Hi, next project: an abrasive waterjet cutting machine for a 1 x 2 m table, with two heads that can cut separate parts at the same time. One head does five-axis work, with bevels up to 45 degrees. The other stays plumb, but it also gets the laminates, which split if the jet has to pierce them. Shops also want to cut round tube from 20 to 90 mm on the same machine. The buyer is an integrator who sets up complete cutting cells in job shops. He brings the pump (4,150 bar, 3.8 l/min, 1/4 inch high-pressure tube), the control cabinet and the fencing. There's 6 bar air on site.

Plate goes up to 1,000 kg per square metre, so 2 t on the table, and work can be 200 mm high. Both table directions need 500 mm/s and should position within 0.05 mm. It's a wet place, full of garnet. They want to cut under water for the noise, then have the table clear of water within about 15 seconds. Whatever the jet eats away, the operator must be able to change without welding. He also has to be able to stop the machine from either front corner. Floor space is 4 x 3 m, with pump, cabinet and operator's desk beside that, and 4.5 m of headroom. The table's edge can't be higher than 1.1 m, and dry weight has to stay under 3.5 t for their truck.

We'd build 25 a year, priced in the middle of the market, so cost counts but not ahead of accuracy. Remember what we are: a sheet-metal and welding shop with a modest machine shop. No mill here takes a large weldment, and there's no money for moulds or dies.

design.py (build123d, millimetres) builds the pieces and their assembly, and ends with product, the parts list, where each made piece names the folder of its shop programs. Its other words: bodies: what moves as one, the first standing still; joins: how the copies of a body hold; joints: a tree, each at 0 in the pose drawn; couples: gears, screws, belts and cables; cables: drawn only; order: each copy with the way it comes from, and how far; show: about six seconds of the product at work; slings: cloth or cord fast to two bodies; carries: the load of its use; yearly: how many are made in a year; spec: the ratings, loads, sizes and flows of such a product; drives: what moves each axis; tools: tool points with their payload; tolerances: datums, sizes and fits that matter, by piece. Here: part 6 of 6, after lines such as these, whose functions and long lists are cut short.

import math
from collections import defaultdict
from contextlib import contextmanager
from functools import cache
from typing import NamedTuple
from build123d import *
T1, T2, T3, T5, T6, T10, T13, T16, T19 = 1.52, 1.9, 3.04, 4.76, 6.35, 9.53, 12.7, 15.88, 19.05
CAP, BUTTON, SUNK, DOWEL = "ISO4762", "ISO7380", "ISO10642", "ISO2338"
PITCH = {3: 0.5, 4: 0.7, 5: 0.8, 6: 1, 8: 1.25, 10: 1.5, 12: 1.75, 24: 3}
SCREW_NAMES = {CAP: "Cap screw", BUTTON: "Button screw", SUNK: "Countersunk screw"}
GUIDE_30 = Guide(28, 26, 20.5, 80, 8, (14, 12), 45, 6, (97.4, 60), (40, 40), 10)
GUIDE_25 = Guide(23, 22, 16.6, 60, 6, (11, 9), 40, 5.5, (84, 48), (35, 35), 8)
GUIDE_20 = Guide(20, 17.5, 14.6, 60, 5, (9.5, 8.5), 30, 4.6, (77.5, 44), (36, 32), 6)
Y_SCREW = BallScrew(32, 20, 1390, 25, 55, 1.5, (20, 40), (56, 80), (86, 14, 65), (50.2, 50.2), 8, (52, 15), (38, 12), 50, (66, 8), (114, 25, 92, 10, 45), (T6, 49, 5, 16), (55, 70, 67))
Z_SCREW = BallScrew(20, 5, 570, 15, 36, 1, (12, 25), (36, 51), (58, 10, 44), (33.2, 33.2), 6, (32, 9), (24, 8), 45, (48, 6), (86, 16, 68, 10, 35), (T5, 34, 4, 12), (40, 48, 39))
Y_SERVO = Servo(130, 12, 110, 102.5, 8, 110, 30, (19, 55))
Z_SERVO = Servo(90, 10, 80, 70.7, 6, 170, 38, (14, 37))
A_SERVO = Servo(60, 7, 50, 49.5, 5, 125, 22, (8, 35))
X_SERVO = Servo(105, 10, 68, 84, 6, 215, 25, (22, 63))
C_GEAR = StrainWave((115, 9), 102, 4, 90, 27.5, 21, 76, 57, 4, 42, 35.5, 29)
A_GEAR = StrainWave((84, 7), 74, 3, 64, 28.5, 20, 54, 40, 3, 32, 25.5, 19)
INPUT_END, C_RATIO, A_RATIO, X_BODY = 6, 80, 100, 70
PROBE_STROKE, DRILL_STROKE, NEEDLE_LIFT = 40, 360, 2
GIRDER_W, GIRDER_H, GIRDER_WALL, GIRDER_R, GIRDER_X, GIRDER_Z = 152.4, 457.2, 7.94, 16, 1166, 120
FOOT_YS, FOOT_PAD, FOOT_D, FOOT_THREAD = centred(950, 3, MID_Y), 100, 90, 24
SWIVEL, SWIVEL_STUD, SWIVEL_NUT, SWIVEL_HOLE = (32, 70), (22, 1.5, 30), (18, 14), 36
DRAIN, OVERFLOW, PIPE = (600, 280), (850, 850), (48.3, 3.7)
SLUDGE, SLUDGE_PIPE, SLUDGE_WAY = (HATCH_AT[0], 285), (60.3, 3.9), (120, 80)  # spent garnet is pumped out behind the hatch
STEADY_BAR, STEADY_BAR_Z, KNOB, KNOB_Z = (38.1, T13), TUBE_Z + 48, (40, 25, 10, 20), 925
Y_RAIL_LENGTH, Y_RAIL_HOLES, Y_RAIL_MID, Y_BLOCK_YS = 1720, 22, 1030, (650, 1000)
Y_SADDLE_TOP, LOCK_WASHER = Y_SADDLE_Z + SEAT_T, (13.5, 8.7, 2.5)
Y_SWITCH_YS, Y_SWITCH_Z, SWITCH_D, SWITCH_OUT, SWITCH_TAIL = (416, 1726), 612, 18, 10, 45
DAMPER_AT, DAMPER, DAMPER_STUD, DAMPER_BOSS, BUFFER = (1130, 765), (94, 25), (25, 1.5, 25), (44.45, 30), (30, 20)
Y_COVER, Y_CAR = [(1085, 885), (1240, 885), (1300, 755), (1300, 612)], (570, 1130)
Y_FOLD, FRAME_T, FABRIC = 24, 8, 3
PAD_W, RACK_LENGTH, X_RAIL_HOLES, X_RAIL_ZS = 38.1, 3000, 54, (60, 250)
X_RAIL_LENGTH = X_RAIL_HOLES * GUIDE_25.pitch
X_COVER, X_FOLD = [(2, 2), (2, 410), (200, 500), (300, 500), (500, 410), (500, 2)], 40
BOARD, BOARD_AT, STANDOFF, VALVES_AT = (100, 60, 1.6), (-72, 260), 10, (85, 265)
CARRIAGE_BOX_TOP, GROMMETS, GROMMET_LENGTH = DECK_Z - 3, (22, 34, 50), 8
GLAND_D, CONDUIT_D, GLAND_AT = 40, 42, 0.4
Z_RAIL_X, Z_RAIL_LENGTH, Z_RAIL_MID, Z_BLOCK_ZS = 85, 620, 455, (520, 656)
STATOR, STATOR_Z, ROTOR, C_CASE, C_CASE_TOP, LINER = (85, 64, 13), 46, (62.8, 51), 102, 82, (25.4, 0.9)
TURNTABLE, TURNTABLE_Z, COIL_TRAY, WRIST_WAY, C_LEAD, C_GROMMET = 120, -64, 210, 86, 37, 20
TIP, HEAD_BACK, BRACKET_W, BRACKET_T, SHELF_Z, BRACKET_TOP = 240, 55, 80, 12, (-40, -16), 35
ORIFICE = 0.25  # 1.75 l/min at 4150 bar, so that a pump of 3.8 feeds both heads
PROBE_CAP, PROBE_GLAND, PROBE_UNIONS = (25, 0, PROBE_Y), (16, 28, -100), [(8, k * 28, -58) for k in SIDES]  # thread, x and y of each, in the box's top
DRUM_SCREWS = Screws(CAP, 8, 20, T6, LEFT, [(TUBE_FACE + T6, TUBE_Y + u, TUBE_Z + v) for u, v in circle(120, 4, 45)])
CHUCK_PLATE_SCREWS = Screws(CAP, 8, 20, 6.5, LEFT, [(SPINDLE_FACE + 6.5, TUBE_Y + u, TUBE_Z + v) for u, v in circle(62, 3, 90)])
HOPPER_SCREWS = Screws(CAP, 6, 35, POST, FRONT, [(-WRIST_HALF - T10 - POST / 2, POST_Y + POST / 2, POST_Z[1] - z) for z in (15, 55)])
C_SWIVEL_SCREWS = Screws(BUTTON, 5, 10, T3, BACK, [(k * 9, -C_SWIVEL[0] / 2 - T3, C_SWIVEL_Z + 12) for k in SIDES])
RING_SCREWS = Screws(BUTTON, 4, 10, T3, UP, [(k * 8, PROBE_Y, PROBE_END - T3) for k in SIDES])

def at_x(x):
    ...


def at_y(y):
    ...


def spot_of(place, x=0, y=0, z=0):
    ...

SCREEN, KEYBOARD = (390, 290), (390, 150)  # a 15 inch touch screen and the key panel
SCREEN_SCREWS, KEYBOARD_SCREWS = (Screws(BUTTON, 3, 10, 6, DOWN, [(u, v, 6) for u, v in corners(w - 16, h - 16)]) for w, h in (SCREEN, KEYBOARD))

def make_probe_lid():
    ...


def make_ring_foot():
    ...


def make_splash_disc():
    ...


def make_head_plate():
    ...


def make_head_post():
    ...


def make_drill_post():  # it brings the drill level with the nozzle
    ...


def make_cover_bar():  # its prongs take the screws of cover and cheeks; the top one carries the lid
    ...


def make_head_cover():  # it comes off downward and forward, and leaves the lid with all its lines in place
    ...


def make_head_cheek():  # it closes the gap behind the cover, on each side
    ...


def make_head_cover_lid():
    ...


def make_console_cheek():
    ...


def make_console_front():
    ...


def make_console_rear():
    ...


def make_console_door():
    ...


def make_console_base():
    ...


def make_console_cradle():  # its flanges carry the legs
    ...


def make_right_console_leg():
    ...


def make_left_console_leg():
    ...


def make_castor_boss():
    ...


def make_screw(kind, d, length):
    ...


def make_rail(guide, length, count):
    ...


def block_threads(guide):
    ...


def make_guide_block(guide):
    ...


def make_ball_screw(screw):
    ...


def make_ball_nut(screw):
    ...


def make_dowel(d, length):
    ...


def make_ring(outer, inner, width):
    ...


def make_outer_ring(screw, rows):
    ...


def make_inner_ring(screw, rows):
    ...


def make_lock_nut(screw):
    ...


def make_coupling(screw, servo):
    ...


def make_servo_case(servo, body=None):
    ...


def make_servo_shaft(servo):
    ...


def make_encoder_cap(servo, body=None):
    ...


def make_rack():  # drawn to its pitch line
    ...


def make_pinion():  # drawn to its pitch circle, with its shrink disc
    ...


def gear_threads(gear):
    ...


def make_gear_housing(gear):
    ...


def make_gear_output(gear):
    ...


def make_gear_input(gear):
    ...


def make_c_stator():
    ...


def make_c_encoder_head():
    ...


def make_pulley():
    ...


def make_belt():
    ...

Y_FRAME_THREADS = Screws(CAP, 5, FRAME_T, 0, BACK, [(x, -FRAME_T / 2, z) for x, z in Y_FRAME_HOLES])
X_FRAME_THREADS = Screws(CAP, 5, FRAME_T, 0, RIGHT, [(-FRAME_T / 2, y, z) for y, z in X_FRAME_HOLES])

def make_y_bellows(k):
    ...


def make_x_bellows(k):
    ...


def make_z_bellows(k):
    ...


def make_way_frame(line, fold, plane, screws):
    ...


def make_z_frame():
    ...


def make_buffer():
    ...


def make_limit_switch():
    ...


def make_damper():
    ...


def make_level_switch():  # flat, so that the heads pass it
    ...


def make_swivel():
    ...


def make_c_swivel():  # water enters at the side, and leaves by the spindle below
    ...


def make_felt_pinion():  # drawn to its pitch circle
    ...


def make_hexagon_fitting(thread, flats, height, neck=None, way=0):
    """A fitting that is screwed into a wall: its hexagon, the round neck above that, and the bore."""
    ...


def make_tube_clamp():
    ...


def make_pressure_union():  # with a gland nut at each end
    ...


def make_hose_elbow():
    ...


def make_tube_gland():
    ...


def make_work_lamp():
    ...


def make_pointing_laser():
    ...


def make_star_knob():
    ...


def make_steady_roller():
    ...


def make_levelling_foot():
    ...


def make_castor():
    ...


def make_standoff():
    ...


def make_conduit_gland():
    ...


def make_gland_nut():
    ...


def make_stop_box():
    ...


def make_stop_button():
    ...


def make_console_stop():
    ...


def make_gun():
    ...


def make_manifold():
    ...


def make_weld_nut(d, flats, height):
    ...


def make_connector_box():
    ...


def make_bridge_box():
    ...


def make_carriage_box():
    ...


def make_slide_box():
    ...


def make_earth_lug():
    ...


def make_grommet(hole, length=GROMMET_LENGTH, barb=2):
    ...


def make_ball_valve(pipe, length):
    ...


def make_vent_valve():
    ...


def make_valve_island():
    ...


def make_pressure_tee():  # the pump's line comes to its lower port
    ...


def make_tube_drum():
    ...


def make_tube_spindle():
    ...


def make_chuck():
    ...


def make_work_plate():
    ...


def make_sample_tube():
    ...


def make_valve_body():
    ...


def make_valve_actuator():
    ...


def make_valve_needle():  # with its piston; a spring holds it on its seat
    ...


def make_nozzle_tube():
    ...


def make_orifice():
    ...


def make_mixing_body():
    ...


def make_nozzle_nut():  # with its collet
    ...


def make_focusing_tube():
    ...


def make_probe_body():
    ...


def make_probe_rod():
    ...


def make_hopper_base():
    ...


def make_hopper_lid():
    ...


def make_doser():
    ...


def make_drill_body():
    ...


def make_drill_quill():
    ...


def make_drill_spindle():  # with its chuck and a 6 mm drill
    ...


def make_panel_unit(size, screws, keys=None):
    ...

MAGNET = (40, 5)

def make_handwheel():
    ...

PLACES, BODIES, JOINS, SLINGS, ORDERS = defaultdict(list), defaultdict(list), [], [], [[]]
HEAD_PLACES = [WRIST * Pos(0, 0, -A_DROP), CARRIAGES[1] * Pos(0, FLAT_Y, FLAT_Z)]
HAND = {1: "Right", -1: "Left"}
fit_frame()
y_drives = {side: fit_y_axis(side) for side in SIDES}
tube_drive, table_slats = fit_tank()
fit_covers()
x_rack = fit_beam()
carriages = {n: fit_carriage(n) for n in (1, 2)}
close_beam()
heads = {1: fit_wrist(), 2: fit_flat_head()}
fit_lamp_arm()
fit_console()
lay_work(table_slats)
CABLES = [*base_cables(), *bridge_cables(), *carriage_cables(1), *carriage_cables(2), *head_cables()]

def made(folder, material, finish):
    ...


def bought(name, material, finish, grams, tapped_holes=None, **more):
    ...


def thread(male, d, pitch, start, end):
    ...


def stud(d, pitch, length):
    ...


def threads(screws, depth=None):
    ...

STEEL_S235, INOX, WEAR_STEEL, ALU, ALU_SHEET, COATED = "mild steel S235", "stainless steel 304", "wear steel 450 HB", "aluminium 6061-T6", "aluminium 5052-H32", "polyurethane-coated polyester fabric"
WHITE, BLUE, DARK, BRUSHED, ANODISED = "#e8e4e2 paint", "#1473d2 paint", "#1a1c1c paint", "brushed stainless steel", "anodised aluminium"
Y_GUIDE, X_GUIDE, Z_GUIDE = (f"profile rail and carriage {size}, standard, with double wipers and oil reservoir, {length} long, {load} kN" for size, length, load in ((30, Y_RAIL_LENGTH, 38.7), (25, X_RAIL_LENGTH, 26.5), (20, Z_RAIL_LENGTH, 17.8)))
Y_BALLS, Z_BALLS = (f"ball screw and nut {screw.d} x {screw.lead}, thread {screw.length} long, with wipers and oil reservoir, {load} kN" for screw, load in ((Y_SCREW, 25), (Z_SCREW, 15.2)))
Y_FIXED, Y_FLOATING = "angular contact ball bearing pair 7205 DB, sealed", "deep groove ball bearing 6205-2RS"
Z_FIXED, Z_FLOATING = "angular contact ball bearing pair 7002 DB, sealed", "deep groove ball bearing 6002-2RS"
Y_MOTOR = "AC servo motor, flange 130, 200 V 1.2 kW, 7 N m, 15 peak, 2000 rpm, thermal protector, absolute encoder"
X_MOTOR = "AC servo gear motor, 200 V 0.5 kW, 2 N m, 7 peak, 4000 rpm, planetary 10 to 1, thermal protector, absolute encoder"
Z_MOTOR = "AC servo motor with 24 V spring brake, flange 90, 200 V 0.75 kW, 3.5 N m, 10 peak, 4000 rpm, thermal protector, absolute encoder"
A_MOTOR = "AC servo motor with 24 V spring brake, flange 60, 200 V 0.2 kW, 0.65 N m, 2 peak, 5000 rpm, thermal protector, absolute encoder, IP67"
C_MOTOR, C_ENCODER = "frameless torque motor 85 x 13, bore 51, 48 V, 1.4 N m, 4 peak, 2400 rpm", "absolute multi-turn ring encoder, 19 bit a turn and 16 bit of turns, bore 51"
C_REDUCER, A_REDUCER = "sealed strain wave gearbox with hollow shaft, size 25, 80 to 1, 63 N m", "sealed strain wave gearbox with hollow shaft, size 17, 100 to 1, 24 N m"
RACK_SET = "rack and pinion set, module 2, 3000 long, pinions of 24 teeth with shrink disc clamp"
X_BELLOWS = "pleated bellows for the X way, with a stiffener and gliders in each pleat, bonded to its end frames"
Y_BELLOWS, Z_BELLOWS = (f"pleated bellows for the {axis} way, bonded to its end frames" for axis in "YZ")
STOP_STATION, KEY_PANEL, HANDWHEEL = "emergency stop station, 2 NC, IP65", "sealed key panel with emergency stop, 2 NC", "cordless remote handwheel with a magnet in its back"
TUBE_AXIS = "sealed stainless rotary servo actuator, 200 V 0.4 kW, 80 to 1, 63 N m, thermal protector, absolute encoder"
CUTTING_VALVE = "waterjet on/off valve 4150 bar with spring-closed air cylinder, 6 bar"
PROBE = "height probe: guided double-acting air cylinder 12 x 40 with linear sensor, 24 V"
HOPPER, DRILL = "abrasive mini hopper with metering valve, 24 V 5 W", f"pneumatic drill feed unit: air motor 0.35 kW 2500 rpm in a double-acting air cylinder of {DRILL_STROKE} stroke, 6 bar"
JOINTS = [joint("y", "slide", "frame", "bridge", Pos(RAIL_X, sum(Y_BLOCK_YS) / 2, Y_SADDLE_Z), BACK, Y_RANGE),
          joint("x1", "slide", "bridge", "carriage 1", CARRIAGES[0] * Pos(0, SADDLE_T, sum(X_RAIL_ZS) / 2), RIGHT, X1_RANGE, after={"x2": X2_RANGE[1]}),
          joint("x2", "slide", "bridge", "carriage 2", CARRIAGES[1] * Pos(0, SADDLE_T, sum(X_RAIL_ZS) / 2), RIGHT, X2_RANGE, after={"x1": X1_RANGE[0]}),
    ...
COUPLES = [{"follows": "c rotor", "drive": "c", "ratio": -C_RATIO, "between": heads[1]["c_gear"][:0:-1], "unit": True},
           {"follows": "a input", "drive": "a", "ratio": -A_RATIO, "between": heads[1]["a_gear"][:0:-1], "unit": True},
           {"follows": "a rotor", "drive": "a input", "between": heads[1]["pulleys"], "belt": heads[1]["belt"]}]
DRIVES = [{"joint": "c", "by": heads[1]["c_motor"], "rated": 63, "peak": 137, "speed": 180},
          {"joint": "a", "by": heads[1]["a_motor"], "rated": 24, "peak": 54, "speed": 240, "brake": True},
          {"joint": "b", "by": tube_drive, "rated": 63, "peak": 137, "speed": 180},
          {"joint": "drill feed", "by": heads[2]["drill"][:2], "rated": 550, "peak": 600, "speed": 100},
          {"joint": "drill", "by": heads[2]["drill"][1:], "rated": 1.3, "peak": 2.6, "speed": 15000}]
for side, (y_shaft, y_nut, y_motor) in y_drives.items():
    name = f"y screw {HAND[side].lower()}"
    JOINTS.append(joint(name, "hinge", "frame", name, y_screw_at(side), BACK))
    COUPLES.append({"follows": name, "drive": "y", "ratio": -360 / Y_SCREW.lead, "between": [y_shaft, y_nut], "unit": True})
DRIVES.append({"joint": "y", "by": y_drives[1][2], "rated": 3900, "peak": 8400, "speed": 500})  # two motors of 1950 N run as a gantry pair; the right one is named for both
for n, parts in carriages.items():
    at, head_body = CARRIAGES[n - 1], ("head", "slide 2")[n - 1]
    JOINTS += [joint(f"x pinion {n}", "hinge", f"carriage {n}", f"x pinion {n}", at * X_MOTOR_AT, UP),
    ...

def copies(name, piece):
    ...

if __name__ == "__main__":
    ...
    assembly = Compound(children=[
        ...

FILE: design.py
        *copies("Probe box lid", make_probe_lid()),  # Probe box lid
        *copies("Ring foot", make_ring_foot()),  # Ring foot
        *copies("Splash disc", make_splash_disc()),  # Splash disc
        *copies("Head plate", make_head_plate()),  # Head plate
        *copies("Head post", make_head_post()),  # Head post
        *copies("Drill post", make_drill_post()),  # Drill post
        *copies("Cover bar", make_cover_bar()),  # Cover bar
        *copies("Head cover", make_head_cover()),  # Head cover
        *copies("Head cheek", make_head_cheek()),  # Head cheek
        *copies("Head cover lid", make_head_cover_lid()),  # Head cover lid
        *copies("Console cheek", make_console_cheek()),  # Console cheek
        *copies("Console front", make_console_front()),  # Console front
        *copies("Console rear", make_console_rear()),  # Console rear
        *copies("Console base", make_console_base()),  # Console base
        *copies("Console door", make_console_door()),  # Console door
        *copies("Console cradle", make_console_cradle()),  # Console cradle
        *copies("Right console leg", make_right_console_leg()),  # Right console leg
        *copies("Left console leg", make_left_console_leg()),  # Left console leg
        *copies("Castor boss", make_castor_boss()),  # Castor boss
        *copies("Y rail", make_rail(GUIDE_30, Y_RAIL_LENGTH, Y_RAIL_HOLES)),  # Y rail
        *copies("Y guide block", make_guide_block(GUIDE_30)),  # Y guide block
        *copies("X rail", make_rail(GUIDE_25, X_RAIL_LENGTH, X_RAIL_HOLES)),  # X rail
        *copies("X guide block", make_guide_block(GUIDE_25)),  # X guide block
        *copies("Z rail", make_rail(GUIDE_20, Z_RAIL_LENGTH, 11)),  # Z rail
        *copies("Z guide block", make_guide_block(GUIDE_20)),  # Z guide block
        *copies("Y ball screw", make_ball_screw(Y_SCREW)),  # Y ball screw
        *copies("Y ball nut", make_ball_nut(Y_SCREW)),  # Y ball nut
        *copies("Y fixed bearing outer ring", make_outer_ring(Y_SCREW, 2)),  # Y fixed bearing outer ring
        *copies("Y fixed bearing inner ring", make_inner_ring(Y_SCREW, 2)),  # Y fixed bearing inner ring
        *copies("Y floating bearing outer ring", make_outer_ring(Y_SCREW, 1)),  # Y floating bearing outer ring
        *copies("Y floating bearing inner ring", make_inner_ring(Y_SCREW, 1)),  # Y floating bearing inner ring
        *copies("Y lock nut", make_lock_nut(Y_SCREW)),  # Y lock nut
        *copies("Y coupling", make_coupling(Y_SCREW, Y_SERVO)),  # Y coupling
        *copies("Z ball screw", make_ball_screw(Z_SCREW)),  # Z ball screw
        *copies("Z ball nut", make_ball_nut(Z_SCREW)),  # Z ball nut
        *copies("Z fixed bearing outer ring", make_outer_ring(Z_SCREW, 2)),  # Z fixed bearing outer ring
        *copies("Z fixed bearing inner ring", make_inner_ring(Z_SCREW, 2)),  # Z fixed bearing inner ring
        *copies("Z floating bearing outer ring", make_outer_ring(Z_SCREW, 1)),  # Z floating bearing outer ring
        *copies("Z floating bearing inner ring", make_inner_ring(Z_SCREW, 1)),  # Z floating bearing inner ring
        *copies("Z lock nut", make_lock_nut(Z_SCREW)),  # Z lock nut
        *copies("Z coupling", make_coupling(Z_SCREW, Z_SERVO)),  # Z coupling
        *copies("Y motor", make_servo_case(Y_SERVO)),  # Y motor
        *copies("Y motor shaft", make_servo_shaft(Y_SERVO)),  # Y motor shaft
        *copies("Y motor encoder", make_encoder_cap(Y_SERVO)),  # Y motor encoder
        *copies("X motor", make_servo_case(X_SERVO, X_BODY)),  # X motor
        *copies("X motor shaft", make_servo_shaft(X_SERVO)),  # X motor shaft
        *copies("X motor encoder", make_encoder_cap(X_SERVO, X_BODY)),  # X motor encoder
        *copies("Z motor", make_servo_case(Z_SERVO)),  # Z motor
        *copies("Z motor shaft", make_servo_shaft(Z_SERVO)),  # Z motor shaft
        *copies("Z motor encoder", make_encoder_cap(Z_SERVO)),  # Z motor encoder
        *copies("A motor", make_servo_case(A_SERVO)),  # A motor
        *copies("A motor shaft", make_servo_shaft(A_SERVO)),  # A motor shaft
        *copies("A motor encoder", make_encoder_cap(A_SERVO)),  # A motor encoder
        *copies("X rack", make_rack()),  # X rack
        *copies("X pinion", make_pinion()),  # X pinion
        *copies("Felt pinion", make_felt_pinion()),  # Felt pinion
        *copies("C reducer housing", make_gear_housing(C_GEAR)),  # C reducer housing
        *copies("C reducer output", make_gear_output(C_GEAR)),  # C reducer output
        *copies("C reducer input", make_gear_input(C_GEAR)),  # C reducer input
        *copies("A reducer housing", make_gear_housing(A_GEAR)),  # A reducer housing
        *copies("A reducer output", make_gear_output(A_GEAR)),  # A reducer output
        *copies("A reducer input", make_gear_input(A_GEAR)),  # A reducer input
        *copies("C stator", make_c_stator()),  # C stator
        *copies("C rotor", make_ring(*ROTOR, STATOR[2] + 2)),  # C rotor
        *copies("C encoder head", make_c_encoder_head()),  # C encoder head
        *copies("C encoder ring", make_ring(64, ROTOR[1], 6)),  # C encoder ring
        *copies("Timing pulley", make_pulley()),  # Timing pulley
        *copies("Timing belt", make_belt()),  # Timing belt
        *copies("Front Y bellows", make_y_bellows(0)),  # Front Y bellows
        *copies("Rear Y bellows", make_y_bellows(1)),  # Rear Y bellows
        *copies("Left X bellows", make_x_bellows(0)),  # Left X bellows
        *copies("Middle X bellows", make_x_bellows(1)),  # Middle X bellows
        *copies("Right X bellows", make_x_bellows(2)),  # Right X bellows
        *copies("Lower Z bellows", make_z_bellows(0)),  # Lower Z bellows
        *copies("Upper Z bellows", make_z_bellows(1)),  # Upper Z bellows
        *copies("Y bellows frame", make_way_frame(Y_COVER, Y_FOLD, at_y(0), Y_FRAME_THREADS)),  # Y bellows frame
        *copies("X bellows frame", make_way_frame(X_COVER, X_FOLD, at_x(0), X_FRAME_THREADS)),  # X bellows frame
        *copies("Z bellows frame", make_z_frame()),  # Z bellows frame
        *copies("Rubber buffer", make_buffer()),  # Rubber buffer
        *copies("Y damper", make_damper()),  # Y damper
        *copies("Limit switch", make_limit_switch()),  # Limit switch
        *copies("Level switch", make_level_switch()),  # Level switch
        *copies("Hose elbow", make_hose_elbow()),  # Hose elbow
        *copies("Work lamp", make_work_lamp()),  # Work lamp
        *copies("Pointing laser", make_pointing_laser()),  # Pointing laser
        *copies("Steady roller", make_steady_roller()),  # Steady roller
        *copies("Star knob", make_star_knob()),  # Star knob
        *copies("Levelling foot", make_levelling_foot()),  # Levelling foot
        *copies("Castor", make_castor()),  # Castor
        *copies("Board standoff", make_standoff()),  # Board standoff
        *copies("Conduit gland", make_conduit_gland()),  # Conduit gland
        *copies("Gland nut", make_gland_nut()),  # Gland nut
        *copies("Stop station", make_stop_box()),  # Stop station
        *copies("Stop button", make_stop_button()),  # Stop button
        *copies("Gun", make_gun()),  # Gun
        *copies("Connector box", make_connector_box()),  # Connector box
        *copies("Bridge terminal box", make_bridge_box()),  # Bridge terminal box
        *copies("Carriage terminal box", make_carriage_box()),  # Carriage terminal box
        *copies("Slide terminal box", make_slide_box()),  # Slide terminal box
        *copies("Hose manifold", make_manifold()),  # Hose manifold
        *copies("Tube gland", make_tube_gland()),  # Tube gland
        *copies("Tube clamp", make_tube_clamp()),  # Tube clamp
        *copies("Lock washer", make_ring(*LOCK_WASHER)),  # Lock washer
        *copies("Weld nut", make_weld_nut(12, 19, 10)),  # Weld nut
        *copies("Motor grommet", make_grommet(C_GROMMET, T5, 0)),  # Motor grommet
        *copies("Earth lug", make_earth_lug()),  # Earth lug
        *copies("Small grommet", make_grommet(GROMMETS[0])),  # Small grommet
        *copies("Middle grommet", make_grommet(GROMMETS[1])),  # Middle grommet
        *copies("Large grommet", make_grommet(GROMMETS[2])),  # Large grommet
        *copies("Drain valve", make_ball_valve(PIPE, 125)),  # Drain valve
        *copies("Sludge valve", make_ball_valve(SLUDGE_PIPE, 95)),  # Sludge valve
        *copies("Vent valve", make_vent_valve()),  # Vent valve
        *copies("Valve island", make_valve_island()),  # Valve island
        *copies("Pressure tee", make_pressure_tee()),  # Pressure tee
        *copies("Pressure swivel", make_swivel()),  # Pressure swivel
        *copies("C swivel", make_c_swivel()),  # C swivel
        *copies("Pressure union", make_pressure_union()),  # Pressure union
        *copies("Tube axis drum", make_tube_drum()),  # Tube axis drum
        *copies("Tube axis spindle", make_tube_spindle()),  # Tube axis spindle
        *copies("Chuck", make_chuck()),  # Chuck
        *copies("Work plate", make_work_plate()),  # Work plate
        *copies("Sample tube", make_sample_tube()),  # Sample tube
        *copies("Valve body", make_valve_body()),  # Valve body
        *copies("Valve actuator", make_valve_actuator()),  # Valve actuator
        *copies("Valve needle", make_valve_needle()),  # Valve needle
        *copies("Nozzle tube", make_nozzle_tube()),  # Nozzle tube
        *copies("Orifice", make_orifice()),  # Orifice
        *copies("Mixing body", make_mixing_body()),  # Mixing body
        *copies("Nozzle nut", make_nozzle_nut()),  # Nozzle nut
        *copies("Focusing tube", make_focusing_tube()),  # Focusing tube
        *copies("Probe cylinder", make_probe_body()),  # Probe cylinder
        *copies("Probe rod", make_probe_rod()),  # Probe rod
        *copies("Probe box plug", make_hexagon_fitting(PROBE_CAP[0], 32, 7)),  # Probe box plug
        *copies("Cable gland", make_hexagon_fitting(PROBE_GLAND[0], 20, 6, (19, 16), 4.1)),  # Cable gland
        *copies("Air union", make_hexagon_fitting(PROBE_UNIONS[0][0], 12, 6, (10, 10), 4.1)),  # Air union
        *copies("Hopper base", make_hopper_base()),  # Hopper base
        *copies("Hopper glass", make_ring(90, 82, 180)),  # Hopper glass
        *copies("Hopper lid", make_hopper_lid()),  # Hopper lid
        *copies("Abrasive doser", make_doser()),  # Abrasive doser
        *copies("Drill body", make_drill_body()),  # Drill body
        *copies("Drill quill", make_drill_quill()),  # Drill quill
        *copies("Drill spindle", make_drill_spindle()),  # Drill spindle
        *copies("Touch screen", make_panel_unit(SCREEN, SCREEN_SCREWS)),  # Touch screen
        *copies("Key panel", make_panel_unit(KEYBOARD, KEYBOARD_SCREWS, (12, 4))),  # Key panel
        *copies("Console stop button", make_console_stop()),  # Console stop button
        *copies("Handwheel", make_handwheel()),  # Handwheel
        *copies("Handwheel magnet", make_ring(MAGNET[0], 5, MAGNET[1])),  # Handwheel magnet
        *copies("Button screw M3x6", make_screw(BUTTON, 3, 6)),  # Button screw M3x6
        *copies("Button screw M3x10", make_screw(BUTTON, 3, 10)),  # Button screw M3x10
        *copies("Button screw M3x12", make_screw(BUTTON, 3, 12)),  # Button screw M3x12
        *copies("Button screw M4x8", make_screw(BUTTON, 4, 8)),  # Button screw M4x8
        *copies("Button screw M4x10", make_screw(BUTTON, 4, 10)),  # Button screw M4x10
        *copies("Button screw M4x12", make_screw(BUTTON, 4, 12)),  # Button screw M4x12
        *copies("Button screw M5x8", make_screw(BUTTON, 5, 8)),  # Button screw M5x8
        *copies("Button screw M5x10", make_screw(BUTTON, 5, 10)),  # Button screw M5x10
        *copies("Button screw M5x12", make_screw(BUTTON, 5, 12)),  # Button screw M5x12
        *copies("Button screw M5x16", make_screw(BUTTON, 5, 16)),  # Button screw M5x16
        *copies("Button screw M5x20", make_screw(BUTTON, 5, 20)),  # Button screw M5x20
        *copies("Button screw M6x12", make_screw(BUTTON, 6, 12)),  # Button screw M6x12
        *copies("Cap screw M3x10", make_screw(CAP, 3, 10)),  # Cap screw M3x10
        *copies("Cap screw M3x16", make_screw(CAP, 3, 16)),  # Cap screw M3x16
        *copies("Cap screw M4x12", make_screw(CAP, 4, 12)),  # Cap screw M4x12
        *copies("Cap screw M4x16", make_screw(CAP, 4, 16)),  # Cap screw M4x16
        *copies("Cap screw M4x20", make_screw(CAP, 4, 20)),  # Cap screw M4x20
        *copies("Cap screw M4x25", make_screw(CAP, 4, 25)),  # Cap screw M4x25
        *copies("Cap screw M4x55", make_screw(CAP, 4, 55)),  # Cap screw M4x55
        *copies("Cap screw M5x6", make_screw(CAP, 5, 6)),  # Cap screw M5x6
        *copies("Cap screw M5x10", make_screw(CAP, 5, 10)),  # Cap screw M5x10
        *copies("Cap screw M5x16", make_screw(CAP, 5, 16)),  # Cap screw M5x16
        *copies("Cap screw M5x20", make_screw(CAP, 5, 20)),  # Cap screw M5x20
        *copies("Cap screw M5x25", make_screw(CAP, 5, 25)),  # Cap screw M5x25
        *copies("Cap screw M5x30", make_screw(CAP, 5, 30)),  # Cap screw M5x30
        *copies("Cap screw M5x35", make_screw(CAP, 5, 35)),  # Cap screw M5x35
        *copies("Cap screw M5x40", make_screw(CAP, 5, 40)),  # Cap screw M5x40
        *copies("Cap screw M6x10", make_screw(CAP, 6, 10)),  # Cap screw M6x10
        *copies("Cap screw M6x12", make_screw(CAP, 6, 12)),  # Cap screw M6x12
        *copies("Cap screw M6x20", make_screw(CAP, 6, 20)),  # Cap screw M6x20
        *copies("Cap screw M6x25", make_screw(CAP, 6, 25)),  # Cap screw M6x25
        *copies("Cap screw M6x30", make_screw(CAP, 6, 30)),  # Cap screw M6x30
        *copies("Cap screw M6x35", make_screw(CAP, 6, 35)),  # Cap screw M6x35
        *copies("Cap screw M6x40", make_screw(CAP, 6, 40)),  # Cap screw M6x40
        *copies("Cap screw M8x16", make_screw(CAP, 8, 16)),  # Cap screw M8x16
        *copies("Cap screw M8x20", make_screw(CAP, 8, 20)),  # Cap screw M8x20
        *copies("Cap screw M8x25", make_screw(CAP, 8, 25)),  # Cap screw M8x25
        *copies("Cap screw M8x30", make_screw(CAP, 8, 30)),  # Cap screw M8x30
        *copies("Cap screw M8x35", make_screw(CAP, 8, 35)),  # Cap screw M8x35
        *copies("Cap screw M8x60", make_screw(CAP, 8, 60)),  # Cap screw M8x60
        *copies("Cap screw M10x30", make_screw(CAP, 10, 30)),  # Cap screw M10x30
        *copies("Cap screw M10x35", make_screw(CAP, 10, 35)),  # Cap screw M10x35
        *copies("Cap screw M10x45", make_screw(CAP, 10, 45)),  # Cap screw M10x45
        *copies("Cap screw M12x35", make_screw(CAP, 12, 35)),  # Cap screw M12x35
        *copies("Countersunk screw M6x20", make_screw(SUNK, 6, 20)),  # Countersunk screw M6x20
        *copies("Countersunk screw M6x25", make_screw(SUNK, 6, 25)),  # Countersunk screw M6x25
        *copies("Countersunk screw M6x35", make_screw(SUNK, 6, 35)),  # Countersunk screw M6x35
        *copies("Countersunk screw M10x30", make_screw(SUNK, 10, 30)),  # Countersunk screw M10x30
        *copies("Dowel pin 12x35", make_dowel(12, 35)),  # Dowel pin 12x35
        *copies("Dowel pin 5x12", make_dowel(5, 12)),  # Dowel pin 5x12
        *copies("Dowel pin 5x24", make_dowel(5, 24)),  # Dowel pin 5x24
        *copies("Dowel pin 6x26", make_dowel(6, 26)),  # Dowel pin 6x26
        *copies("Dowel pin 6x32", make_dowel(6, 32)),  # Dowel pin 6x32
        *copies("Dowel pin 6x45", make_dowel(6, 45)),  # Dowel pin 6x45
        *copies("Dowel pin 8x32", make_dowel(8, 32)),  # Dowel pin 8x32
    ])

product = {
    "name": "Five-axis abrasive waterjet cutting centre with two heads, table 1000 x 2000",
    "yearly": 25,
    "pieces": {
        "Side girder": made("girder", STEEL_S235, WHITE),
        "Cross member": made("cross_member", STEEL_S235, WHITE),
        "Rear cross member": made("rear_member", STEEL_S235, WHITE),
        "Outrigger": made("outrigger", STEEL_S235, WHITE),
        "Mast": made("mast", STEEL_S235, WHITE),
        "Mast head": made("mast_head", STEEL_S235, WHITE),
        "Foot pad": made("foot_pad", STEEL_S235, WHITE),
        "Strip bracket": made("strip_bracket", STEEL_S235, WHITE),
        "Right rail bar": made("right_rail_bar", STEEL_S235, WHITE),
        "Left rail bar": made("left_rail_bar", STEEL_S235, WHITE),
        "Front end plate": made("front_end_plate", STEEL_S235, WHITE),
        "Rear end plate": made("rear_end_plate", STEEL_S235, WHITE),
        "Damper boss": made("damper_boss", STEEL_S235, WHITE),
        "Front panel": made("front_panel", INOX, BRUSHED),
        "Rim cover": made("rim_cover", INOX, BRUSHED),
        "Side strip": made("side_strip", INOX, BRUSHED),
        "Side skirt": made("side_skirt", STEEL_S235, WHITE),
        "Y chain tray": made("y_tray", INOX, BRUSHED),
        "Gun holster": made("holster", "PA12", "black plastic"),
        "Tank front": made("tank_front", INOX, BRUSHED),
        "Tank rear": made("tank_rear", INOX, BRUSHED),
        "Tank floor": made("tank_floor", INOX, BRUSHED),
        "Tank bearer": made("tank_bearer", INOX, BRUSHED),
        "Foot boss": made("foot_boss", INOX, BRUSHED),
        "Right tank side": made("right_tank_side", INOX, BRUSHED),
        "Left tank side": made("left_tank_side", INOX, BRUSHED),
        "Ballast chamber": made("ballast_chamber", INOX, BRUSHED),
        "Overflow pipe": made("overflow_pipe", INOX, BRUSHED),
        "Vent pipe": made("vent_pipe", INOX, BRUSHED),
        "Slat carrier": made("slat_carrier", INOX, BRUSHED),
        "Slat": made("slat", INOX, BRUSHED),
        "Wear plate": made("wear_plate", WEAR_STEEL, "grey steel"),
        "Side liner": made("side_liner", WEAR_STEEL, "grey steel"),
        "End liner": made("end_liner", WEAR_STEEL, "grey steel"),
        "Tube axis bed": made("tube_bed", INOX, BRUSHED),
        "Drum bracket": made("drum_bracket", INOX, BRUSHED),
        "Steady bracket": made("steady_bracket", INOX, BRUSHED),
        "Steady bar": made("steady_bar", INOX, BRUSHED),
        "Chuck plate": made("chuck_plate", INOX, "stainless steel"),
        "Chuck guard": made("chuck_guard", INOX, "polished stainless steel"),
        "Y bearing block": made("y_bearing_block", ALU, ANODISED),
        "Y bearing cap": made("y_bearing_cap", INOX, BRUSHED),
        "Y nut holder": made("y_nut_holder", ALU, ANODISED),
        "Y motor plate": made("y_motor_plate", ALU, ANODISED),
        "Left Y saddle": made("left_y_saddle", STEEL_S235, BLUE),
        "Right Y saddle": made("right_y_saddle", STEEL_S235, BLUE),
        "Y flange": made("y_flange", STEEL_S235, BLUE),
        "Front apron": made("front_apron", STEEL_S235, BLUE),
        "Rear apron": made("rear_apron", STEEL_S235, BLUE),
        "Leg rib": made("leg_rib", STEEL_S235, BLUE),
        "Leg inner plate": made("leg_inner_plate", STEEL_S235, BLUE),
        "Right leg outer plate": made("right_leg_outer_plate", STEEL_S235, BLUE),
        "Left leg outer plate": made("left_leg_outer_plate", STEEL_S235, BLUE),
        "Right leg front": made("right_leg_front", STEEL_S235, BLUE),
        "Left leg front": made("left_leg_front", STEEL_S235, BLUE),
        "Right leg rear": made("right_leg_rear", STEEL_S235, BLUE),
        "Left leg rear": made("left_leg_rear", STEEL_S235, BLUE),
        "Leg top": made("leg_top", STEEL_S235, BLUE),
        "Leg cover": made("leg_cover", ALU_SHEET, "grey paint"),
        "Leg hatch": made("leg_hatch", INOX, BRUSHED),
        "Roller arm": made("roller_arm", INOX, BRUSHED),
        "X tray end": made("x_tray_end", INOX, BRUSHED),
        "Motor nut plate": made("nut_plate", INOX, BRUSHED),
        "Belt gasket": made("belt_gasket", "rubber", "black rubber"),
        "Line post": made("line_post", ALU, ANODISED),
        "Wrist line post": made("wrist_line_post", ALU, ANODISED),
        "Lower stop post": made("lower_stop_post", ALU, ANODISED),
        "Long stop post": made("long_stop_post", ALU, ANODISED),
        "Upper stop post": made("upper_stop_post", ALU, ANODISED),
        "Carriage stop post": made("carriage_stop_post", ALU, ANODISED),
        "Front hatch": made("front_hatch", INOX, BRUSHED),
        "Panel stay": made("panel_stay", INOX, BRUSHED),
        "Beam": made("beam", STEEL_S235, BLUE),
        "Rail pad": made("rail_pad", STEEL_S235, BLUE),
        "Rack pad": made("rack_pad", STEEL_S235, BLUE),
        "Right beam foot": made("right_beam_foot", STEEL_S235, BLUE),
        "Left beam foot": made("left_beam_foot", STEEL_S235, BLUE),
        "X stop plate": made("x_stop_plate", STEEL_S235, BLUE),
        "Beam cap": made("beam_cap", STEEL_S235, BLUE),
        "Beam end cover": made("beam_end_cover", ALU_SHEET, "#2c3038 paint"),
        "Middle way floor": made("middle_way_floor", ALU_SHEET, DARK),
        "End way floor": made("end_way_floor", ALU_SHEET, DARK),
        "X chain tray": made("x_tray", INOX, BRUSHED),
        "Arm side": made("arm_side", STEEL_S235, BLUE),
        "Arm back": made("arm_back", STEEL_S235, BLUE),
        "Arm belly": made("arm_belly", STEEL_S235, BLUE),
        "Arm tip": made("arm_tip", STEEL_S235, BLUE),
        "Tip bar": made("tip_bar", STEEL_S235, BLUE),
        "Arm base": made("arm_base", STEEL_S235, BLUE),
        "Saddle": made("saddle", ALU, ANODISED),
        "Motor deck": made("motor_deck", ALU, ANODISED),
        "X nut plate": made("x_nut_plate", INOX, BRUSHED),
        "Right cheek": made("right_cheek", ALU, BLUE),
        "Left cheek": made("left_cheek", ALU, BLUE),
        "Tie bar": made("tie_bar", ALU, ANODISED),
        "Carriage hood": made("carriage_hood", ALU_SHEET, BLUE),
        "Top plate": made("top_plate", ALU, BLUE),
        "Sole plate": made("sole_plate", ALU, DARK),
        "Carriage board": made("carriage_board", "FR4", "green"),
        "Z bearing block": made("z_bearing_block", ALU, ANODISED),
        "Z bearing cap": made("z_bearing_cap", INOX, BRUSHED),
        "Z nut holder": made("z_nut_holder", ALU, ANODISED),
        "Z slide": made("z_slide", ALU, BLUE),
        "Slide side cover": made("slide_side_cover", INOX, BRUSHED),
        "Wrist back plate": made("wrist_back", ALU, BLUE),
        "Wrist deck": made("wrist_deck", ALU, ANODISED),
        "Right wrist cheek": made("right_wrist_cheek", ALU, BLUE),
        "Left wrist cheek": made("left_wrist_cheek", ALU, BLUE),
        "Wrist hood": made("wrist_hood", "PA12", "white plastic"),
        "Hopper post": made("hopper_post", ALU, ANODISED),
        "C motor case": made("c_motor_case", ALU, ANODISED),
        "C rotor hub": made("c_rotor_hub", "stainless steel 303", BRUSHED),
        "C motor cap": made("c_motor_cap", ALU, ANODISED),
        "Cable liner": made("cable_liner", ALU, ANODISED),
        "Swivel bracket": made("swivel_bracket", INOX, BRUSHED),
        "Turntable": made("turntable", ALU, ANODISED),
        "Coil tray": made("coil_tray", INOX, BRUSHED),
        "Wrist yoke": made("wrist_yoke", ALU, BLUE),
        "Wrist arm": made("wrist_arm", ALU, ANODISED),
        "Belt cover": made("belt_cover", ALU_SHEET, BLUE),
        "Wrist cover": made("wrist_cover", ALU_SHEET, BLUE),
        "Wrist cover side": made("wrist_side", ALU_SHEET, BLUE),
        "Tilt housing": made("tilt_housing", ALU, ANODISED),
        "Input stub": made("input_stub", "stainless steel 303", BRUSHED),
        "Tilt flange": made("tilt_flange", ALU, ANODISED),
        "Head bracket": made("head_bracket", ALU, ANODISED),
        "Bracket gusset": made("bracket_gusset", ALU, ANODISED),
        "Head clamp": made("head_clamp", ALU, ANODISED),
        "Probe box": made("probe_box", ALU, BLUE),
        "Probe box back": made("probe_back", ALU, ANODISED),
        "Probe box lid": made("probe_lid", ALU, ANODISED),
        "Ring foot": made("ring_foot", INOX, BRUSHED),
        "Splash disc": made("splash_disc", "rubber", "black rubber"),
        "Head plate": made("head_plate", ALU, BLUE),
        "Head post": made("head_post", ALU, ANODISED),
        "Drill post": made("drill_post", ALU, ANODISED),
        "Cover bar": made("cover_bar", ALU, ANODISED),
        "Head cover": made("head_cover", INOX, "polished stainless steel"),
        "Head cheek": made("head_cheek", ALU_SHEET, BLUE),
        "Head cover lid": made("head_cover_lid", INOX, "polished stainless steel"),
        "Console cheek": made("console_cheek", STEEL_S235, DARK),
        "Console front": made("console_front", STEEL_S235, BLUE),
        "Console rear": made("console_rear", STEEL_S235, DARK),
        "Console base": made("console_base", STEEL_S235, DARK),
        "Console door": made("console_door", STEEL_S235, DARK),
        "Console cradle": made("console_cradle", INOX, BRUSHED),
        "Right console leg": made("right_console_leg", INOX, BRUSHED),
        "Left console leg": made("left_console_leg", INOX, BRUSHED),
        "Castor boss": made("castor_boss", INOX, BRUSHED),
        "Y rail": bought(Y_GUIDE, "bearing steel", "ground steel", 7690),
        "Y guide block": bought(Y_GUIDE, "bearing steel", "ground steel", 880, threads(block_threads(GUIDE_30))),
        "X rail": bought(X_GUIDE, "bearing steel", "ground steel", 10400),
        "X guide block": bought(X_GUIDE, "bearing steel", "ground steel", 510, threads(block_threads(GUIDE_25))),
        "Z rail": bought(Z_GUIDE, "bearing steel", "ground steel", 1370),
        "Z guide block": bought(Z_GUIDE, "bearing steel", "ground steel", 300, threads(block_threads(GUIDE_20))),
        "Y ball screw": bought(Y_BALLS, "bearing steel", "bright steel", 8700, thread(True, Y_SCREW.journal, Y_SCREW.fine_pitch, -Y_SCREW.journal_length, -2 * Y_SCREW.bearing[1])),
        "Y ball nut": bought(Y_BALLS, "bearing steel", "grey steel", 1200),
        "Y fixed bearing outer ring": bought(Y_FIXED, "bearing steel", "ground steel", 150),
        "Y fixed bearing inner ring": bought(Y_FIXED, "bearing steel", "ground steel", 110),
        "Y floating bearing outer ring": bought(Y_FLOATING, "bearing steel", "ground steel", 75),
        "Y floating bearing inner ring": bought(Y_FLOATING, "bearing steel", "ground steel", 55),
        "Y lock nut": bought("bearing lock nut M25 x 1.5, self-locking", "steel", "blackened steel", 50, thread(False, Y_SCREW.journal, Y_SCREW.fine_pitch, 0, Y_SCREW.lock_nut[1])),
        "Y coupling": bought("metal bellows coupling with slit clamp hubs, 20 to 19, 60 N m", "aluminium", "aluminium", 330),
        "Z ball screw": bought(Z_BALLS, "bearing steel", "bright steel", 1400, thread(True, Z_SCREW.journal, Z_SCREW.fine_pitch, -Z_SCREW.journal_length, -2 * Z_SCREW.bearing[1])),
        "Z ball nut": bought(Z_BALLS, "bearing steel", "grey steel", 340),
        "Z fixed bearing outer ring": bought(Z_FIXED, "bearing steel", "ground steel", 36),
        "Z fixed bearing inner ring": bought(Z_FIXED, "bearing steel", "ground steel", 26),
        "Z floating bearing outer ring": bought(Z_FLOATING, "bearing steel", "ground steel", 18),
        "Z floating bearing inner ring": bought(Z_FLOATING, "bearing steel", "ground steel", 13),
        "Z lock nut": bought("bearing lock nut M15 x 1, self-locking", "steel", "blackened steel", 14, thread(False, Z_SCREW.journal, Z_SCREW.fine_pitch, 0, Z_SCREW.lock_nut[1])),
        "Z coupling": bought("metal bellows coupling with slit clamp hubs, 12 to 14, 18 N m", "aluminium", "aluminium", 130),
        "Y motor": bought(Y_MOTOR, "aluminium", "black paint", 5700),
        "Y motor shaft": bought(Y_MOTOR, "steel", "bright steel", 1380),
        "Y motor encoder": bought(Y_MOTOR, "plastic", "#d02828 plastic", 300),
        "X motor": bought(X_MOTOR, "aluminium", "black paint", 4000),
        "X motor shaft": bought(X_MOTOR, "steel", "bright steel", 420),
        "X motor encoder": bought(X_MOTOR, "plastic", "#d02828 plastic", 150),
        "Z motor": bought(Z_MOTOR, "aluminium", "black paint", 3750),
        "Z motor shaft": bought(Z_MOTOR, "steel", "bright steel", 1150),
        "Z motor encoder": bought(Z_MOTOR, "plastic", "#d02828 plastic", 300),
        "A motor": bought(A_MOTOR, "aluminium", "black paint", 1110),
        "A motor shaft": bought(A_MOTOR, "steel", "bright steel", 340),
        "A motor encoder": bought(A_MOTOR, "plastic", "#d02828 plastic", 100),
        "X rack": bought(RACK_SET, "steel C45", "blackened steel", 12300),
        "X pinion": bought(RACK_SET, "case-hardening steel", "bright steel", 450),
        "Felt pinion": bought("oiling pinion of felt, module 2, 24 teeth, on an M8 spindle with its oil store", "steel", "grey fabric", 110, stud(8, 1.25, 12)),
        "C reducer housing": bought(C_REDUCER, "alloy steel", "grey steel", 1428),
        "C reducer output": bought(C_REDUCER, "bearing steel", "bright steel", 420, threads(gear_threads(C_GEAR)[0])),
        "C reducer input": bought(C_REDUCER, "alloy steel", "bright steel", 200, threads(gear_threads(C_GEAR)[1])),
        "A reducer housing": bought(A_REDUCER, "alloy steel", "grey steel", 680),
        "A reducer output": bought(A_REDUCER, "bearing steel", "bright steel", 200, threads(gear_threads(A_GEAR)[0])),
        "A reducer input": bought(A_REDUCER, "alloy steel", "bright steel", 120, threads(gear_threads(A_GEAR)[1])),
        "C stator": bought(C_MOTOR, "laminated silicon steel", "copper", 290),
        "C rotor": bought(C_MOTOR, "steel", "bright steel", 110),
        "C encoder head": bought(C_ENCODER, "FR4", "green plastic", 25),
        "C encoder ring": bought(C_ENCODER, "steel", "blackened steel", 40),
        "Timing pulley": bought("timing pulley HTD 3M, 24 teeth, with slit clamp hub of bore 8", "aluminium", "aluminium", 18),
        "Timing belt": bought("timing belt HTD 3M, 9 wide, endless, 537 long, 179 teeth", "rubber", "black rubber", 11, flexible=True),
        "Front Y bellows": bought(Y_BELLOWS, COATED, "black fabric", 1100),
        "Rear Y bellows": bought(Y_BELLOWS, COATED, "black fabric", 1200),
        "Left X bellows": bought(X_BELLOWS, COATED, "black fabric", 4000),
        "Middle X bellows": bought(X_BELLOWS, COATED, "black fabric", 4000),
        "Right X bellows": bought(X_BELLOWS, COATED, "black fabric", 4000),
        "Lower Z bellows": bought(Z_BELLOWS, COATED, "black fabric", 400),
        "Upper Z bellows": bought(Z_BELLOWS, COATED, "black fabric", 300),
        "Y bellows frame": bought(Y_BELLOWS, "aluminium", "black paint", 240, threads(Y_FRAME_THREADS)),
        "X bellows frame": bought(X_BELLOWS, "aluminium", "black paint", 1200, threads(X_FRAME_THREADS)),
        "Z bellows frame": bought(Z_BELLOWS, "stainless steel", "black paint", 125),
        "Rubber buffer": bought("rubber buffer 30 x 20, M8 stud", "rubber", "black rubber", 40, stud(8, 1.25, 12)),
        "Y damper": bought("hydraulic shock absorber M25 x 1.5, stroke 25, 100 J, with lock nut", "steel", "blackened steel", 380, stud(*DAMPER_STUD)),
        "Limit switch": bought("inductive proximity switch M18 x 1, range 20 on steel and aluminium, 24 V 15 mA, with lock nut", "stainless steel", "stainless steel", 60, stud(SWITCH_D, 1, SWITCH_TAIL)),
        "Level switch": bought("capacitive level switch with flat head, M12 x 1, 24 V", "PP", "black plastic", 25, stud(12, 1, 10)),
        "Hose elbow": bought("hose elbow M12 x 1, for 8 mm hose", "brass", "nickel", 60, stud(12, 1, 10)),
        "Work lamp": bought("LED spot lamp 24 V 5 W, IP67, M12 x 1", "aluminium", "black paint", 110, stud(12, 1, 10)),
        "Pointing laser": bought("pointing laser module 24 V, class 2, IP67, M8 stud", "aluminium", "black paint", 35, stud(8, 1.25, 10)),
        "Steady roller": bought("stainless support roller 35, M8 stud", "stainless steel", "stainless steel", 150, stud(8, 1.25, 10)),
        "Star knob": bought("star knob screw DIN 6336, 40, M10 x 20, stainless, with acetal tip", "stainless steel", "stainless steel", 90, stud(KNOB[2], PITCH[KNOB[2]], KNOB[3])),
        "Levelling foot": bought("levelling foot M24, 90 across, with lock nut, 40 kN", "steel", "zinc steel", 1250, thread(True, FOOT_THREAD, 3, GIRDER_Z - T19, GIRDER_Z - T19 + 60)),
        "Castor": bought("swivel castor 50 with brake, 40 kg, M10 stem", "steel", "grey steel", 210, stud(10, 1.5, 12)),
        "Board standoff": bought("hexagon standoff M3 x 10, male and female", "brass", "nickel", 2, stud(3, 0.5, 6) + thread(False, 3, 0.5, STANDOFF, STANDOFF - 6)),
        "Conduit gland": bought("conduit gland M40 x 1.5, for 42 mm conduit", "PA6", "black plastic", 45, stud(GLAND_D, 1.5, 12)),
        "Gland nut": bought("gland lock nut M40 x 1.5", "PA6", "black plastic", 6, thread(False, GLAND_D, 1.5, 0, -6)),
        "Stop station": bought(STOP_STATION, "PC", "#f2c200 plastic", 170),
        "Stop button": bought(STOP_STATION, "PC", "#d83018 plastic", 40),
        "Gun": bought("blow and rinse gun with hose tail", "PA6", "black plastic", 160),
        "Connector box": bought("stainless terminal box 500 x 300 x 140 with terminals and four heavy-duty sockets", "stainless steel", "stainless steel", 9000),
        "Bridge terminal box": bought("terminal box 160 x 116 x 90 with cable glands and terminals", "aluminium", "grey paint", 1100),
        "Carriage terminal box": bought("terminal box 180 x 120 x 67 with cable glands and terminals", "aluminium", "grey paint", 950),
        "Slide terminal box": bought("terminal box 100 x 70 x 40 with cable glands and terminals, IP67", "aluminium", "grey paint", 260),
        "Hose manifold": bought("twin distributor block with push-in unions, for air and abrasive", "aluminium", "aluminium", 620),
        "Tube gland": bought("compression gland M12 x 1, bored through for 1/4 inch tube", "stainless steel", "stainless steel", 35, stud(12, 1, 10)),
        "Tube clamp": bought("tube clamp DIN 3015 for 1/4 inch tube", "PP", "#1c6a50 plastic", 25),
        "Lock washer": bought("wedge lock washer pair for M8", "hardened steel", "zinc steel", 2),
        "Weld nut": bought("hexagon weld nut DIN 929 M12 x 1", "mild steel", "steel", 14, thread(False, 12, 1, 0, 10)),
        "Motor grommet": bought(f"push-in rubber grommet for a hole of {C_GROMMET}", "rubber EPDM", "black rubber", 1),
        "Earth lug": bought("earth ring terminal M5 with its toothed washer", "copper", "tin", 2),
        "Small grommet": bought(f"push-in rubber grommet for a hole of {GROMMETS[0]}", "rubber EPDM", "black rubber", 2),
        "Middle grommet": bought(f"push-in rubber grommet for a hole of {GROMMETS[1]}", "rubber EPDM", "black rubber", 4),
        "Large grommet": bought(f"push-in rubber grommet for a hole of {GROMMETS[2]}", "rubber EPDM", "black rubber", 5),
        "Drain valve": bought("ball valve DN40 with welding ends, stainless", INOX, "stainless steel", 1900),
        "Sludge valve": bought("ball valve DN50 with a welding end and a hose end, stainless", INOX, "stainless steel", 2200),
        "Vent valve": bought("angle valve DN40 with welding ends, stainless, opened by pilot air", INOX, "stainless steel", 2900),
        "Valve island": bought("island of four 5/2 solenoid valves, 24 V 1.2 W each, 6 bar, 700 l/min", "aluminium", "grey plastic", 420),
        "Pressure tee": bought("high-pressure tee block 1/4 inch, 4150 bar", "stainless steel", "stainless steel", 640),
        "Pressure swivel": bought("high-pressure swivel 1/4 inch, 4150 bar, M22 x 1.5 bulkhead", "stainless steel", "stainless steel", 520, stud(*SWIVEL_STUD)),
        "C swivel": bought("right-angle high-pressure swivel 1/4 inch, 4150 bar", "stainless steel", "stainless steel", 310, threads(C_SWIVEL_SCREWS, 9)),
        "Pressure union": bought("high-pressure union 1/4 inch, 4150 bar", "stainless steel", "stainless steel", 100),
        "Tube axis drum": bought(TUBE_AXIS, "stainless steel", "stainless steel", 11000, threads(DRUM_SCREWS, 16)),
        "Tube axis spindle": bought(TUBE_AXIS, "stainless steel", "stainless steel", 3000, threads(CHUCK_PLATE_SCREWS, 15)),
        "Chuck": bought("three-jaw chuck 125 to DIN 6350, stainless, front mounted", "stainless steel", "stainless steel", 4900),
        "Work plate": bought("aluminium plate 500 x 440, to be cut", "aluminium", "aluminium", 5660, prop=True),
        "Sample tube": bought("steel tube 114.3 x 6, cut to a mitre", "steel", "blackened steel", 6300, prop=True),

        "Valve body": bought(CUTTING_VALVE, "stainless steel", "stainless steel", 580, thread(False, 14, 1.5, SHELF_Z[1], SHELF_Z[1] + 18) + thread(False, 20, 1.5, SHELF_Z[1] + 50, SHELF_Z[1] + 38)),
        "Valve actuator": bought(CUTTING_VALVE, "aluminium", "black paint", 520, thread(True, 20, 1.5, SHELF_Z[1] + 50, SHELF_Z[1] + 39)),
        "Valve needle": bought(CUTTING_VALVE, "stainless steel", "stainless steel", 80),
        "Nozzle tube": bought("waterjet nozzle tube 9/16 inch, 4150 bar", "stainless steel", "stainless steel", 150, thread(True, 14, 1.5, SHELF_Z[1], SHELF_Z[1] + 18) + thread(True, 14, 1.5, -112, -126)),
        "Orifice": bought("ruby orifice 0.25 in its mount", "stainless steel", "stainless steel", 3),
        "Mixing body": bought("abrasive mixing body with carbide chamber", "stainless steel", "stainless steel", 170, thread(False, 14, 1.5, -112, -126) + thread(True, 14, 1.5, -158, -174)),
        "Nozzle nut": bought("nozzle nut with slit collet clamp", "brass", "brass", 28, thread(False, 14, 1.5, -161, -174)),
        "Focusing tube": bought("focusing tube 7.62 x 76.2, bore 0.76", "tungsten carbide", "grey steel", 48),
        "Probe cylinder": bought(PROBE, "aluminium", "aluminium", 330),
        "Probe rod": bought(PROBE, "stainless steel", "stainless steel", 190, threads(RING_SCREWS, 9)),
        "Probe box plug": bought("hexagon screw plug M25 x 1.5", "aluminium", "aluminium", 24, stud(PROBE_CAP[0], 1.5, 6)),
        "Cable gland": bought("cable gland M16 x 1.5, IP68", "PA6", "black plastic", 8, stud(PROBE_GLAND[0], 1.5, 6)),
        "Air union": bought("bulkhead union M8 x 1, for 4 mm air tube", "brass", "nickel", 12, stud(PROBE_UNIONS[0][0], 1, 6)),
        "Hopper base": bought(HOPPER, "aluminium", "aluminium", 1700, threads(HOPPER_SCREWS, 13)),
        "Hopper glass": bought(HOPPER, "acrylic", "clear", 230),
        "Hopper lid": bought(HOPPER, "acetal", "black plastic", 300),
        "Abrasive doser": bought("CNC abrasive doser with metering wheel and level sensor, 24 V 12 W", "aluminium", BLUE, 2900),
        "Drill body": bought(DRILL, "aluminium", "aluminium", 3200),
        "Drill quill": bought(DRILL, "steel", "bright steel", 2500),
        "Drill spindle": bought(DRILL, "steel", "blackened steel", 420),
        "Touch screen": bought("panel PC with 15 inch touch screen, 24 V 45 W", "aluminium", "#b4bcb8 plastic", 4200),
        "Key panel": bought(KEY_PANEL, "aluminium", "white plastic", 1100),
        "Console stop button": bought(KEY_PANEL, "PC", "#d83018 plastic", 40),
        "Handwheel": bought(HANDWHEEL, "ABS", "black plastic", 450),
        "Handwheel magnet": bought(HANDWHEEL, "neodymium magnet", "nickel", 46),
        **{name: {"bought": f"{kind} {name.split()[-1]}", "finish": "stainless steel"} for name in PLACES for kind, word in SCREW_NAMES.items() if name.startswith(word)},
        **{name: {"bought": f"{DOWEL} {name.split()[-1]}", "finish": "stainless steel"} for name in PLACES if name.startswith("Dowel pin")},
    },
    "bodies": {"frame": [], **{body: copies for body, copies in BODIES.items() if body != "frame"}},
    "joins": JOINS,
    "joints": JOINTS,
    "couples": COUPLES,
    "drives": DRIVES,
    "slings": SLINGS,
    "tools": [{"on": f"Focusing tube-{n}", "at": list(spot_of(at, z=-TIP)), "payload_kg": 3} for n, at in enumerate(HEAD_PLACES, 1)],
    "cables": CABLES,
    "order": ORDERS[0],
    "carries": [{"on": table_slats, "newtons": 20000}],
    "show": [{"move": {"x1": 787, "x2": -555, "y": -200}, "seconds": 1.3},
             {"move": {"z1": -240, "a": -35, "z2": -242, "probe 2": 33, "drill feed": 180, "drill": 1080}, "seconds": 0.9},
             {"move": {"drill feed": 0, "drill": 1800, "valve 1": NEEDLE_LIFT, "valve 2": NEEDLE_LIFT}, "seconds": 0.5},
             {"move": {"y": -50, "c": 60, "b": 120}, "seconds": 0.8},
             {"move": {"x1": 837, "x2": -505, "c": -60, "b": 240}, "seconds": 0.9},
             {"move": {"y": -200, "c": 0, "b": 360}, "seconds": 0.8},
             {"move": {"valve 1": 0, "valve 2": 0, "z1": 0, "z2": 0, "probe 2": 0, "a": 0}, "seconds": 0.8},
             {"move": {"x1": 0, "x2": 0, "y": 0}, "seconds": 1.3}],
    "tolerances": {"together": [["Z slide", "Wrist back plate"], ["Z slide", "Head plate"], ["Wrist back plate", "Wrist deck"], ["Wrist yoke", "Wrist arm"], ["Saddle", "Top plate"], ["Saddle", "Motor deck"],
                                ["Head bracket", "Tilt flange"], ["Head bracket", "Head post"], *[[f"{hand} rail bar", "Y motor plate"] for hand in HAND.values()], *[[f"{hand} beam foot", "Leg top"] for hand in HAND.values()]]},
    "spec": {"grams": 2750000,
             "flows": [{"of": "water", "bar": 4150, "in": list(spot_of(at, 30, 0, SHELF_Z[1] + 34)), "out": list(spot_of(at, z=2 - TIP)), "open": {f"valve {n}": NEEDLE_LIFT}, "shut": {f"valve {n}": 0}, "bore": ORIFICE}
                       for n, at in enumerate(HEAD_PLACES, 1)]},
}
